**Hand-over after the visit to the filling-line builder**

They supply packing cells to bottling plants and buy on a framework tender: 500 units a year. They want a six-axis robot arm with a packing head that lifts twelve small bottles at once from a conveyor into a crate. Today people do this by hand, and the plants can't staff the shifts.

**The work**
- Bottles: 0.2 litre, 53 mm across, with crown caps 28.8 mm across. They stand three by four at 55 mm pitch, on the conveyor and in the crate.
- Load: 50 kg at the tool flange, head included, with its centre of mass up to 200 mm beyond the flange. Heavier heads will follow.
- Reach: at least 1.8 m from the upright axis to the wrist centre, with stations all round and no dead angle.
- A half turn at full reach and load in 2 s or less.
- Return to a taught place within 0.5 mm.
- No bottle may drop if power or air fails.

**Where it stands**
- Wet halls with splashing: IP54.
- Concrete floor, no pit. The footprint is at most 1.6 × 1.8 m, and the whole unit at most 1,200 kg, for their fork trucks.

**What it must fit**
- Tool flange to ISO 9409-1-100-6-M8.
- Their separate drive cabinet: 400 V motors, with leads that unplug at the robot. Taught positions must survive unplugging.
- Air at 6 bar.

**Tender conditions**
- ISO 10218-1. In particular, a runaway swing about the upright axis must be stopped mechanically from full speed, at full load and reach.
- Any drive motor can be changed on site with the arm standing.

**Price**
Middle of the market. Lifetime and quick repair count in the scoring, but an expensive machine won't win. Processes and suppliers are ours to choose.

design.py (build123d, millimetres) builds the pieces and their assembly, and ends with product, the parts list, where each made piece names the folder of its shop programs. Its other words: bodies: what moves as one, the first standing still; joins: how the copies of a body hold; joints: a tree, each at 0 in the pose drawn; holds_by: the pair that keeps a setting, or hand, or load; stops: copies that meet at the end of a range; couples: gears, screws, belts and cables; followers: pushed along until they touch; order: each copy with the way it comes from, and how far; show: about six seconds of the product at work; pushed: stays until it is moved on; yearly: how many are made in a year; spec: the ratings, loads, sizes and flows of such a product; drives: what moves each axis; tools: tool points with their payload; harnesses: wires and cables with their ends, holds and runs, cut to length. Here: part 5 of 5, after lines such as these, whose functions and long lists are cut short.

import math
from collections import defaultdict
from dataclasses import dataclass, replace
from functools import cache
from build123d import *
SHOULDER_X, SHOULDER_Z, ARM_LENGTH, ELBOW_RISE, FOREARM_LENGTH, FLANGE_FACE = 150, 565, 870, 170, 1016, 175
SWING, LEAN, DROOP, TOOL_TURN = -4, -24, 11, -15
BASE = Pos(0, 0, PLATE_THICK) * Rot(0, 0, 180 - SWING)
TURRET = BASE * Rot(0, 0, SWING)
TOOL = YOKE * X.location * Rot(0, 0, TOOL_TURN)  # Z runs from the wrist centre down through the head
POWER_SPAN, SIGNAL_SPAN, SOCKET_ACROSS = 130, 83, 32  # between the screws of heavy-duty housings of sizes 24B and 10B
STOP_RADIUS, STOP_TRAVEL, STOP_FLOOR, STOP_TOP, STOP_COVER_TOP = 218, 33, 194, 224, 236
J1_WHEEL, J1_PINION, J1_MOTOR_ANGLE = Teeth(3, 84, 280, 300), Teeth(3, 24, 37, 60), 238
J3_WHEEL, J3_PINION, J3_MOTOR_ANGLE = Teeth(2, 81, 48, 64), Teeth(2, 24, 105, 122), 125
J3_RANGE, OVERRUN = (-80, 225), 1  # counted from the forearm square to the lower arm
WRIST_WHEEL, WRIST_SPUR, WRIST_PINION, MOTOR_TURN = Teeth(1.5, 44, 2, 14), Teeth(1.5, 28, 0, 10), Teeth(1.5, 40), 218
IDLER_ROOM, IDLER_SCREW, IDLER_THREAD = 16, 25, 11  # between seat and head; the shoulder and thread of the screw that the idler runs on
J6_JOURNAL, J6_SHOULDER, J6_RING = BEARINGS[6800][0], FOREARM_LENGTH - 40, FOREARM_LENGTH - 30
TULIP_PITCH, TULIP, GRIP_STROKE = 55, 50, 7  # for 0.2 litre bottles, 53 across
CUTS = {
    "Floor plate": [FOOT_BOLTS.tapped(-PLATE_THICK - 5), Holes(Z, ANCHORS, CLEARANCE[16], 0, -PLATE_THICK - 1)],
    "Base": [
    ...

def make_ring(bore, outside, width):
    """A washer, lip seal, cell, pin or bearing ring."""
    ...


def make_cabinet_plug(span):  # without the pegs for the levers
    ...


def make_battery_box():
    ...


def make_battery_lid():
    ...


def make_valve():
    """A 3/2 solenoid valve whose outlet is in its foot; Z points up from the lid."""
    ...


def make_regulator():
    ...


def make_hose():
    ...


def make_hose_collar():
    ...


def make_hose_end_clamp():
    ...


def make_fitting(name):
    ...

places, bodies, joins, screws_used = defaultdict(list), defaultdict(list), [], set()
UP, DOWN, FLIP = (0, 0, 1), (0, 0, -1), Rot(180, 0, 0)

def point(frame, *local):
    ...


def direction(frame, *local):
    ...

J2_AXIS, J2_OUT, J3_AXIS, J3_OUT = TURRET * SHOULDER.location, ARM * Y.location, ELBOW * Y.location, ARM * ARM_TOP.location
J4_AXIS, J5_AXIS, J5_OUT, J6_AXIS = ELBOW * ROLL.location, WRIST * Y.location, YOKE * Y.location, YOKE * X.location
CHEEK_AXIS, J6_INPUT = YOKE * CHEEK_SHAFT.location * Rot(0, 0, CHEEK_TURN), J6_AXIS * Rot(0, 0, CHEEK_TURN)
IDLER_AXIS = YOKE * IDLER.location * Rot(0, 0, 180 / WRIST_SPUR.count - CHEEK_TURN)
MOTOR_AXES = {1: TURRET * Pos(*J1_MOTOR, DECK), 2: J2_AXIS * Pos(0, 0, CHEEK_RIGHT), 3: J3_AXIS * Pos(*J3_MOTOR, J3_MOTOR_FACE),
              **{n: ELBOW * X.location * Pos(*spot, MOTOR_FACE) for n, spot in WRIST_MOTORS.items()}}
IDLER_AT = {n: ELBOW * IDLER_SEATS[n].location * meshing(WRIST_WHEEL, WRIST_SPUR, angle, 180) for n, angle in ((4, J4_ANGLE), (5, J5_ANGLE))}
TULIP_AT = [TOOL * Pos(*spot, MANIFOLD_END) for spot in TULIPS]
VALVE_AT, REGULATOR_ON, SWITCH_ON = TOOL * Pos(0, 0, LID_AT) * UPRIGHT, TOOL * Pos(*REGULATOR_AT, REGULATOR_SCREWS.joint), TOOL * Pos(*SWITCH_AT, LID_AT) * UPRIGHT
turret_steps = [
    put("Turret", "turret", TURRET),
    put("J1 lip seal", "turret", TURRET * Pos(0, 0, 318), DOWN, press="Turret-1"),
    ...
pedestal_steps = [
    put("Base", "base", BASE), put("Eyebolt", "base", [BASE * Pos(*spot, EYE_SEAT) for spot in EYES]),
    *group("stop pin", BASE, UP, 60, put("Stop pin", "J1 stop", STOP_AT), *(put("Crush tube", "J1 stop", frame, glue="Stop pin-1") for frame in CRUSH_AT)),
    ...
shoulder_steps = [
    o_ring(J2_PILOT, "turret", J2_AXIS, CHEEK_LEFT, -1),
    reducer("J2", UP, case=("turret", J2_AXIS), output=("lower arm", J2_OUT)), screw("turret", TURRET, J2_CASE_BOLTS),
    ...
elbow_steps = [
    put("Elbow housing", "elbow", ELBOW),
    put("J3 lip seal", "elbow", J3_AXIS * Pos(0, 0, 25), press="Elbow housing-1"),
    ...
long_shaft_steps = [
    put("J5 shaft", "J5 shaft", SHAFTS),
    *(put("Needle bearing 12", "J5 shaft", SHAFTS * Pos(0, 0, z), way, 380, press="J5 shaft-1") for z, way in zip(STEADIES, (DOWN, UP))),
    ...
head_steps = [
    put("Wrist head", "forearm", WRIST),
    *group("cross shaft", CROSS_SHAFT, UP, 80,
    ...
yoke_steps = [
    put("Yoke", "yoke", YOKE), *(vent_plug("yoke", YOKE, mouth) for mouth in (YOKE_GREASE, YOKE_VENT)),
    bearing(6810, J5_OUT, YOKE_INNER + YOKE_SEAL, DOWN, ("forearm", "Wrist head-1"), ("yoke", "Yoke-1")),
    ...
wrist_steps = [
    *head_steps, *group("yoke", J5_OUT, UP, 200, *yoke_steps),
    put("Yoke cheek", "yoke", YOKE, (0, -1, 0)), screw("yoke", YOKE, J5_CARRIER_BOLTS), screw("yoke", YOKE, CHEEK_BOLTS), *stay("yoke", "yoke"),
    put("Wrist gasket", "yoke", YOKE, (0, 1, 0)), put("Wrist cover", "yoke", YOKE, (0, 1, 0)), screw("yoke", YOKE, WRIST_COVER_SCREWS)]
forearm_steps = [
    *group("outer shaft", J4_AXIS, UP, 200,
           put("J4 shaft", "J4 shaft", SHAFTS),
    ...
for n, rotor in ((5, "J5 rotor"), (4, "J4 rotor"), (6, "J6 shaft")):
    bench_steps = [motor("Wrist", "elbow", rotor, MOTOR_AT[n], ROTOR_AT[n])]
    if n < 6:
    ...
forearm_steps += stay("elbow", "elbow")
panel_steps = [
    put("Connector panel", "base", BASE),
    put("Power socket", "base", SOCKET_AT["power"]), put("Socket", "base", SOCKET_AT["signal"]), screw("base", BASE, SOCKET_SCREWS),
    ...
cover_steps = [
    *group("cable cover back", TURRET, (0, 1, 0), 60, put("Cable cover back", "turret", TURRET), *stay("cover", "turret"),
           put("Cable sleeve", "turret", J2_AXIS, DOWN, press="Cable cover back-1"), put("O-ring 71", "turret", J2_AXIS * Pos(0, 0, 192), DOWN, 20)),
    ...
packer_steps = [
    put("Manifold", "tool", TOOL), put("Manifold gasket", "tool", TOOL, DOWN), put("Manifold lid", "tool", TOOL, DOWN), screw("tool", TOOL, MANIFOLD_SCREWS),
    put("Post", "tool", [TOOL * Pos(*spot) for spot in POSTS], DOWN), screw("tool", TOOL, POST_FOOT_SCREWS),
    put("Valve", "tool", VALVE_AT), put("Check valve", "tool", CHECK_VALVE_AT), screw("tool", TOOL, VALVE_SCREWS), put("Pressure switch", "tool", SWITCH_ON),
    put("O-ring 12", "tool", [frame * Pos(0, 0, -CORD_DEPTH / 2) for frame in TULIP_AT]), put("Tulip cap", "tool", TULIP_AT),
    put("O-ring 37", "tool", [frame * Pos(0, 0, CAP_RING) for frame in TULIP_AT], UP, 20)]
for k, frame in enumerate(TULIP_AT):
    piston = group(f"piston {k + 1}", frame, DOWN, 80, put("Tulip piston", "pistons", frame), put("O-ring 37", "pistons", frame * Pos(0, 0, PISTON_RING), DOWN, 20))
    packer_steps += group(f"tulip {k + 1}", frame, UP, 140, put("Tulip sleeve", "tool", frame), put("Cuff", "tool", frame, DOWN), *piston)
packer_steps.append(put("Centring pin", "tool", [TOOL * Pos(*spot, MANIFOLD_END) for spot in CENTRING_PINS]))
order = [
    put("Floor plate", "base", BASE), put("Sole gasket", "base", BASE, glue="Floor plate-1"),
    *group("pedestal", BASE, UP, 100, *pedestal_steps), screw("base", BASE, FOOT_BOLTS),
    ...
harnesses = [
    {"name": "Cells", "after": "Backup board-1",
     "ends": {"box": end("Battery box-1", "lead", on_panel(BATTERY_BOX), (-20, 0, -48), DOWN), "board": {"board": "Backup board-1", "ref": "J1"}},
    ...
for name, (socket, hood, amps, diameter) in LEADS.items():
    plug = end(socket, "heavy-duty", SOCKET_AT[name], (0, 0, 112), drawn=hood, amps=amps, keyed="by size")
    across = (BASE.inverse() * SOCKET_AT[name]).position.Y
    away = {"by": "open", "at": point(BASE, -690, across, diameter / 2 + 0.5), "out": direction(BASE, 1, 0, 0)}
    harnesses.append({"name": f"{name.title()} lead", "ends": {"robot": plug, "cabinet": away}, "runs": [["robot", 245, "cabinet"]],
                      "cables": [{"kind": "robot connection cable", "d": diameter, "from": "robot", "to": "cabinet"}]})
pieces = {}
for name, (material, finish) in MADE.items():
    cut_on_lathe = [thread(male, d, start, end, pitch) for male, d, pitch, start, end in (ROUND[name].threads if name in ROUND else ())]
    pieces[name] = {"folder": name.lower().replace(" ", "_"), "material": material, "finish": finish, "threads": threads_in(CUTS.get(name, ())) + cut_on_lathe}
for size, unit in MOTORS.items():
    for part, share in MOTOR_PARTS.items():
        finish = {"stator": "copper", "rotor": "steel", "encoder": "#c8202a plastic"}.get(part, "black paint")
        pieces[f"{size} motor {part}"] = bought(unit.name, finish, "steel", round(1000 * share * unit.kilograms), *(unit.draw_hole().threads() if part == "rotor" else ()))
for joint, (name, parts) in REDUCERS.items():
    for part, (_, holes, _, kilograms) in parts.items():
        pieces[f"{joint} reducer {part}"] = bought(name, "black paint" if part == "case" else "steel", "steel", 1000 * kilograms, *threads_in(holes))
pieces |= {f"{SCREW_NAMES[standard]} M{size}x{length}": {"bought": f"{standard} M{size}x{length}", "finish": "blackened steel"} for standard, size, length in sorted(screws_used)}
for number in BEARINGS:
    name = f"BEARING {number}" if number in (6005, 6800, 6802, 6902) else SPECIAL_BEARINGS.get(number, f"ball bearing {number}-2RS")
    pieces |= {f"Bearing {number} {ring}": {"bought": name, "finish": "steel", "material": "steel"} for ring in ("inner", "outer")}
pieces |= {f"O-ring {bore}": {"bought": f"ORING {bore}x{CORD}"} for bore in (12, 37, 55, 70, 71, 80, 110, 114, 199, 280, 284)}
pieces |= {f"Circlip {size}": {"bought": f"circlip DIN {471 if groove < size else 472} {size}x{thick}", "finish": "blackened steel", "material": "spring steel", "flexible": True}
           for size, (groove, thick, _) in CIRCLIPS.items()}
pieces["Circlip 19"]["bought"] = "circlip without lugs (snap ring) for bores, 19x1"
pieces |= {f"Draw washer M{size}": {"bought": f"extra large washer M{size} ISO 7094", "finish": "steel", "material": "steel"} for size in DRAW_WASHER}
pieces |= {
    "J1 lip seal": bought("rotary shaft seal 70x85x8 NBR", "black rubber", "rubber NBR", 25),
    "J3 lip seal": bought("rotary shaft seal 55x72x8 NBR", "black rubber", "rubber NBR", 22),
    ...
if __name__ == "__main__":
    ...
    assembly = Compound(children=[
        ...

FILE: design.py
        *[place * make_cabinet_plug(POWER_SPAN) for place in places["Power plug"]],  # Power plug
        *[place * make_cabinet_plug(SIGNAL_SPAN) for place in places["Cabinet plug"]],  # Cabinet plug
        *[place * make_battery_box() for place in places["Battery box"]],  # Battery box
        *[place * make_battery_lid() for place in places["Battery lid"]],  # Battery lid
        *[place * make_ring(0, 26, 50) for place in places["Cell"]],  # Cell
        *[place * make_fitting("Air inlet") for place in places["Air inlet"]],  # Air inlet
        *[place * make_fitting("Earth stud") for place in places["Earth stud"]],  # Earth stud
        *[place * make_fitting("Standoff") for place in places["Standoff"]],  # Standoff
        *[place * make_valve() for place in places["Valve"]],  # Valve
        *[place * make_fitting("Check valve") for place in places["Check valve"]],  # Check valve
        *[place * make_fitting("Pressure switch") for place in places["Pressure switch"]],  # Pressure switch
        *[place * make_regulator() for place in places["Regulator"]],  # Regulator
        *[place * make_hose() for place in places["Hose"]],  # Hose
        *[place * make_hose_collar() for place in places["Hose collar"]],  # Hose collar
        *[place * make_hose_end_clamp() for place in places["Hose end clamp"]],  # Hose end clamp
        *[place * make_fitting("Hose outlet") for place in places["Hose outlet"]],  # Hose outlet
        *[place * make_ring(50, 62, 6) for place in places["Outlet nut"]],  # Outlet nut
    ])


def hinge(name, on, moves, frame, z, travel=None, drawn_at=0):
    """A hinge about the frame's Z; travel is counted from the axis's zero, and drawn_at is where it stands."""
    limits = {"range": [end - drawn_at for end in travel]} if travel else {}
    return {"name": name, "type": "hinge", "on": on, "moves": moves, "at": point(frame, 0, 0, z), "axis": direction(frame, *UP), **limits}


def geared(follows, drive, ratio, follower, driver):
    return {"follows": follows, "drive": drive, "ratio": ratio, "between": [follower, driver]}


def reduced(follows, joint, ratio):
    return geared(follows, joint, ratio, f"{joint} reducer input-1", f"{joint} reducer output-1") | {"unit": True}


def drive(joint, size, copy, rated, peak, speed):
    return {"joint": joint, "by": [f"{size} motor stator-{copy}", f"{size} motor rotor-{copy}"], "rated": rated, "peak": peak, "speed": speed, "brake": True}


def plumb(j1, j2, j3, j6):
    return {"J1": j1, "J2": j2, "J3": j3, "J4": 0, "J5": j3 - j2, "J6": j6}


ARM_KG, PLATE_KG, HEAD_KG = 560, 440, 11
product = {
    "name": "Six-axis 50 kg packing robot with bottle head",
    "yearly": 500,
    "pieces": pieces,
    "bodies": {"base": bodies["base"], **bodies},
    "joins": joins,
    # The controller narrows J2 and J3 by each other and by the floor; each has its whole range here
    "joints": [
        hinge("J1", "base", "turret", TURRET, 205, (-180, 180), SWING),
        hinge("J2", "turret", "lower arm", J2_AXIS, 40, (-90, 135), LEAN),
        hinge("J3", "lower arm", "elbow", J3_AXIS * FLIP, -100, J3_RANGE, LEAN - DROOP),
        hinge("J4", "elbow", "forearm", J4_AXIS, 145, (-360, 360)),
        hinge("J5", "forearm", "yoke", J5_AXIS, -74, (-125, 125), 90 - DROOP),
        hinge("J6", "yoke", "tool", J6_AXIS, 145, (-360, 360), TOOL_TURN),
        hinge("J1 gear", "turret", "J1 gear", TURRET, 309), hinge("J1 rotor", "turret", "J1 rotor", MOTOR_AXES[1], 8),
        hinge("J2 rotor", "turret", "J2 rotor", MOTOR_AXES[2], -8),
        hinge("J3 gear", "elbow", "J3 gear", J3_AXIS, 40), hinge("J3 rotor", "elbow", "J3 rotor", MOTOR_AXES[3], -6),
        hinge("J4 shaft", "elbow", "J4 shaft", J4_AXIS, 52), hinge("J4 rotor", "elbow", "J4 rotor", MOTOR_AXES[4], -5),
        hinge("J5 input", "forearm", "J5 input", J5_AXIS, -70), hinge("J5 shaft", "forearm", "J5 shaft", J4_AXIS, FOREARM_LENGTH - 63),
        hinge("J5 rotor", "elbow", "J5 rotor", MOTOR_AXES[5], -5), *(hinge(f"J{n} idler", "elbow", f"J{n} idler", seat, -IDLER_ROOM / 2) for n, seat in IDLER_AT.items()),
        hinge("J6 input", "yoke", "J6 input", J6_AXIS, 125), hinge("idler", "yoke", "idler", IDLER_AXIS, 110),
        hinge("cheek shaft", "yoke", "cheek shaft", CHEEK_AXIS, 98), hinge("cross shaft", "forearm", "cross shaft", J5_AXIS, 53),
        hinge("J6 shaft", "forearm", "J6 shaft", J4_AXIS, J6_RING - 5),  # it takes the J6 rotor with it, which runs in the elbow
        {"name": "J1 stop", "type": "slide", "on": "base", "moves": "J1 stop", "at": point(BASE, -STOP_RADIUS, 0, STOP_TOP - 15), "axis": direction(BASE, 0, 1, 0),
         "range": [-STOP_TRAVEL, STOP_TRAVEL]},
        {"name": "grip", "type": "slide", "on": "tool", "moves": "pistons", "at": point(TULIP_AT[0], 0, 0, 30), "axis": direction(TOOL, *UP),
         "range": [0, GRIP_STROKE], "holds_by": "load"}],
    "stops": [{"joint": "grip", "at": 0, "between": ["Tulip piston-1", "Tulip cap-1"]}, {"joint": "grip", "at": GRIP_STROKE, "between": ["Tulip piston-1", "Tulip sleeve-1"]},
              *({"joint": "J1 stop", "at": way * STOP_TRAVEL, "between": [f"Crush tube-{copy}", "Base-1"]} for copy, way in ((1, -1), (2, 1))),
              *({"joint": "J3", "at": J3_RANGE[copy - 1] + way * OVERRUN - (LEAN - DROOP), "between": [f"J3 buffer-{copy}", "Lower arm-1"]} for copy, way in ((1, -1), (2, 1)))],
    "followers": [{"joint": "J1 stop", "between": ["Stop pin-1", "Cap screw M20x30-1"], "pushed": True}],
    # The wrist is coupled: the J5 rotor also turns with J4, and the J6 train with J4 and J5. Each couple names its main drive only
    "couples": [
        reduced("J1 gear", "J1", -34.86), geared("J1 rotor", "J1 gear", -J1_WHEEL.count / J1_PINION.count, "J1 pinion-1", "J1 centre gear-1"),
        reduced("J2 rotor", "J2", 129),
        reduced("J3 gear", "J3", 36.75), geared("J3 rotor", "J3 gear", -J3_WHEEL.count / J3_PINION.count, "J3 pinion-1", "J3 centre gear-1"),
        reduced("J4 shaft", "J4", -69), geared("J4 idler", "J4 shaft", -WRIST_WHEEL.count / WRIST_SPUR.count, "Idler gear-2", "J4 wheel-1"),
        geared("J4 rotor", "J4 idler", -WRIST_SPUR.count / WRIST_PINION.count, "J4 pinion-1", "Idler gear-2"),
        reduced("J5 input", "J5", 81), geared("J5 shaft", "J5 input", -1, "Large mitre gear-1", "Large mitre gear-2"),
        geared("J5 idler", "J5 shaft", -WRIST_WHEEL.count / WRIST_SPUR.count, "Idler gear-3", "J5 wheel-1"),
        geared("J5 rotor", "J5 idler", -WRIST_SPUR.count / WRIST_PINION.count, "J5 pinion-1", "Idler gear-3"),
        reduced("J6 input", "J6", -80), geared("idler", "J6 input", -1, "Idler gear-1", "Wrist spur gear-2"),
        geared("cheek shaft", "idler", -1, "Wrist spur gear-1", "Idler gear-1"),
        geared("cross shaft", "cheek shaft", 1, "Small mitre gear-2", "Small mitre gear-3"),
        geared("J6 shaft", "cross shaft", 1, "J6 mitre gear-1", "Small mitre gear-1")],
    # At top speed the motors of J1 to J6 turn at 3560, 3760, 3620, 3160, 3710 and 4730 rpm; rated torque holds at low speed.
    # Rated torque is the lesser of the reducer's rating and what the motor gives through the gearing. J6 also goes with J5
    "drives": [
        drive("J1", "Main", 1, 1960, 4900, 175), drive("J2", "Shoulder", 1, 3136, 7840, 175), drive("J3", "Elbow", 1, 1176, 2940, 175),
        drive("J4", "Wrist", 2, 240, 600, 250), drive("J5", "Wrist", 1, 245, 612, 250) | {"with": "J4"}, drive("J6", "Wrist", 3, 153, 395, 355) | {"with": "J4"}],
    "tools": [{"on": "Tool flange-1", "at": point(TOOL, 0, 0, FLANGE_FACE), "payload_kg": 50}],
    "harnesses": harnesses,
    "order": order,
    "show": [
        {"move": {"grip": GRIP_STROKE}, "seconds": 0.3},
        {"move": plumb(0, 0, 20, 0), "seconds": 0.7},
        {"move": plumb(-45, 10, 35, -45) | {"J4": 25}, "seconds": 0.9},
        {"move": plumb(-90, 38, 42, -90), "seconds": 0.9},
        {"move": plumb(-90, 46, 30, -90), "seconds": 0.7},
        {"move": {"grip": 0}, "seconds": 0.3},
        {"move": plumb(-90, 38, 42, -90), "seconds": 0.6},
        {"move": plumb(-30, 5, 30, -30) | {"J4": -40}, "seconds": 1},
        {"move": plumb(0, 0, 0, 0), "seconds": 0.9}],
    "spec": {"grams": 1000 * (ARM_KG + PLATE_KG + HEAD_KG), "ip": 54, "mates": [["Tool flange-1", "PCD 100"]],
             "flows": [{"of": "air", "bar": 4, "in": point(VALVE_AT, 0, 40, 18), "out": point(TULIP_AT[0], 0, 0, 22), "bore": 4}]},
}
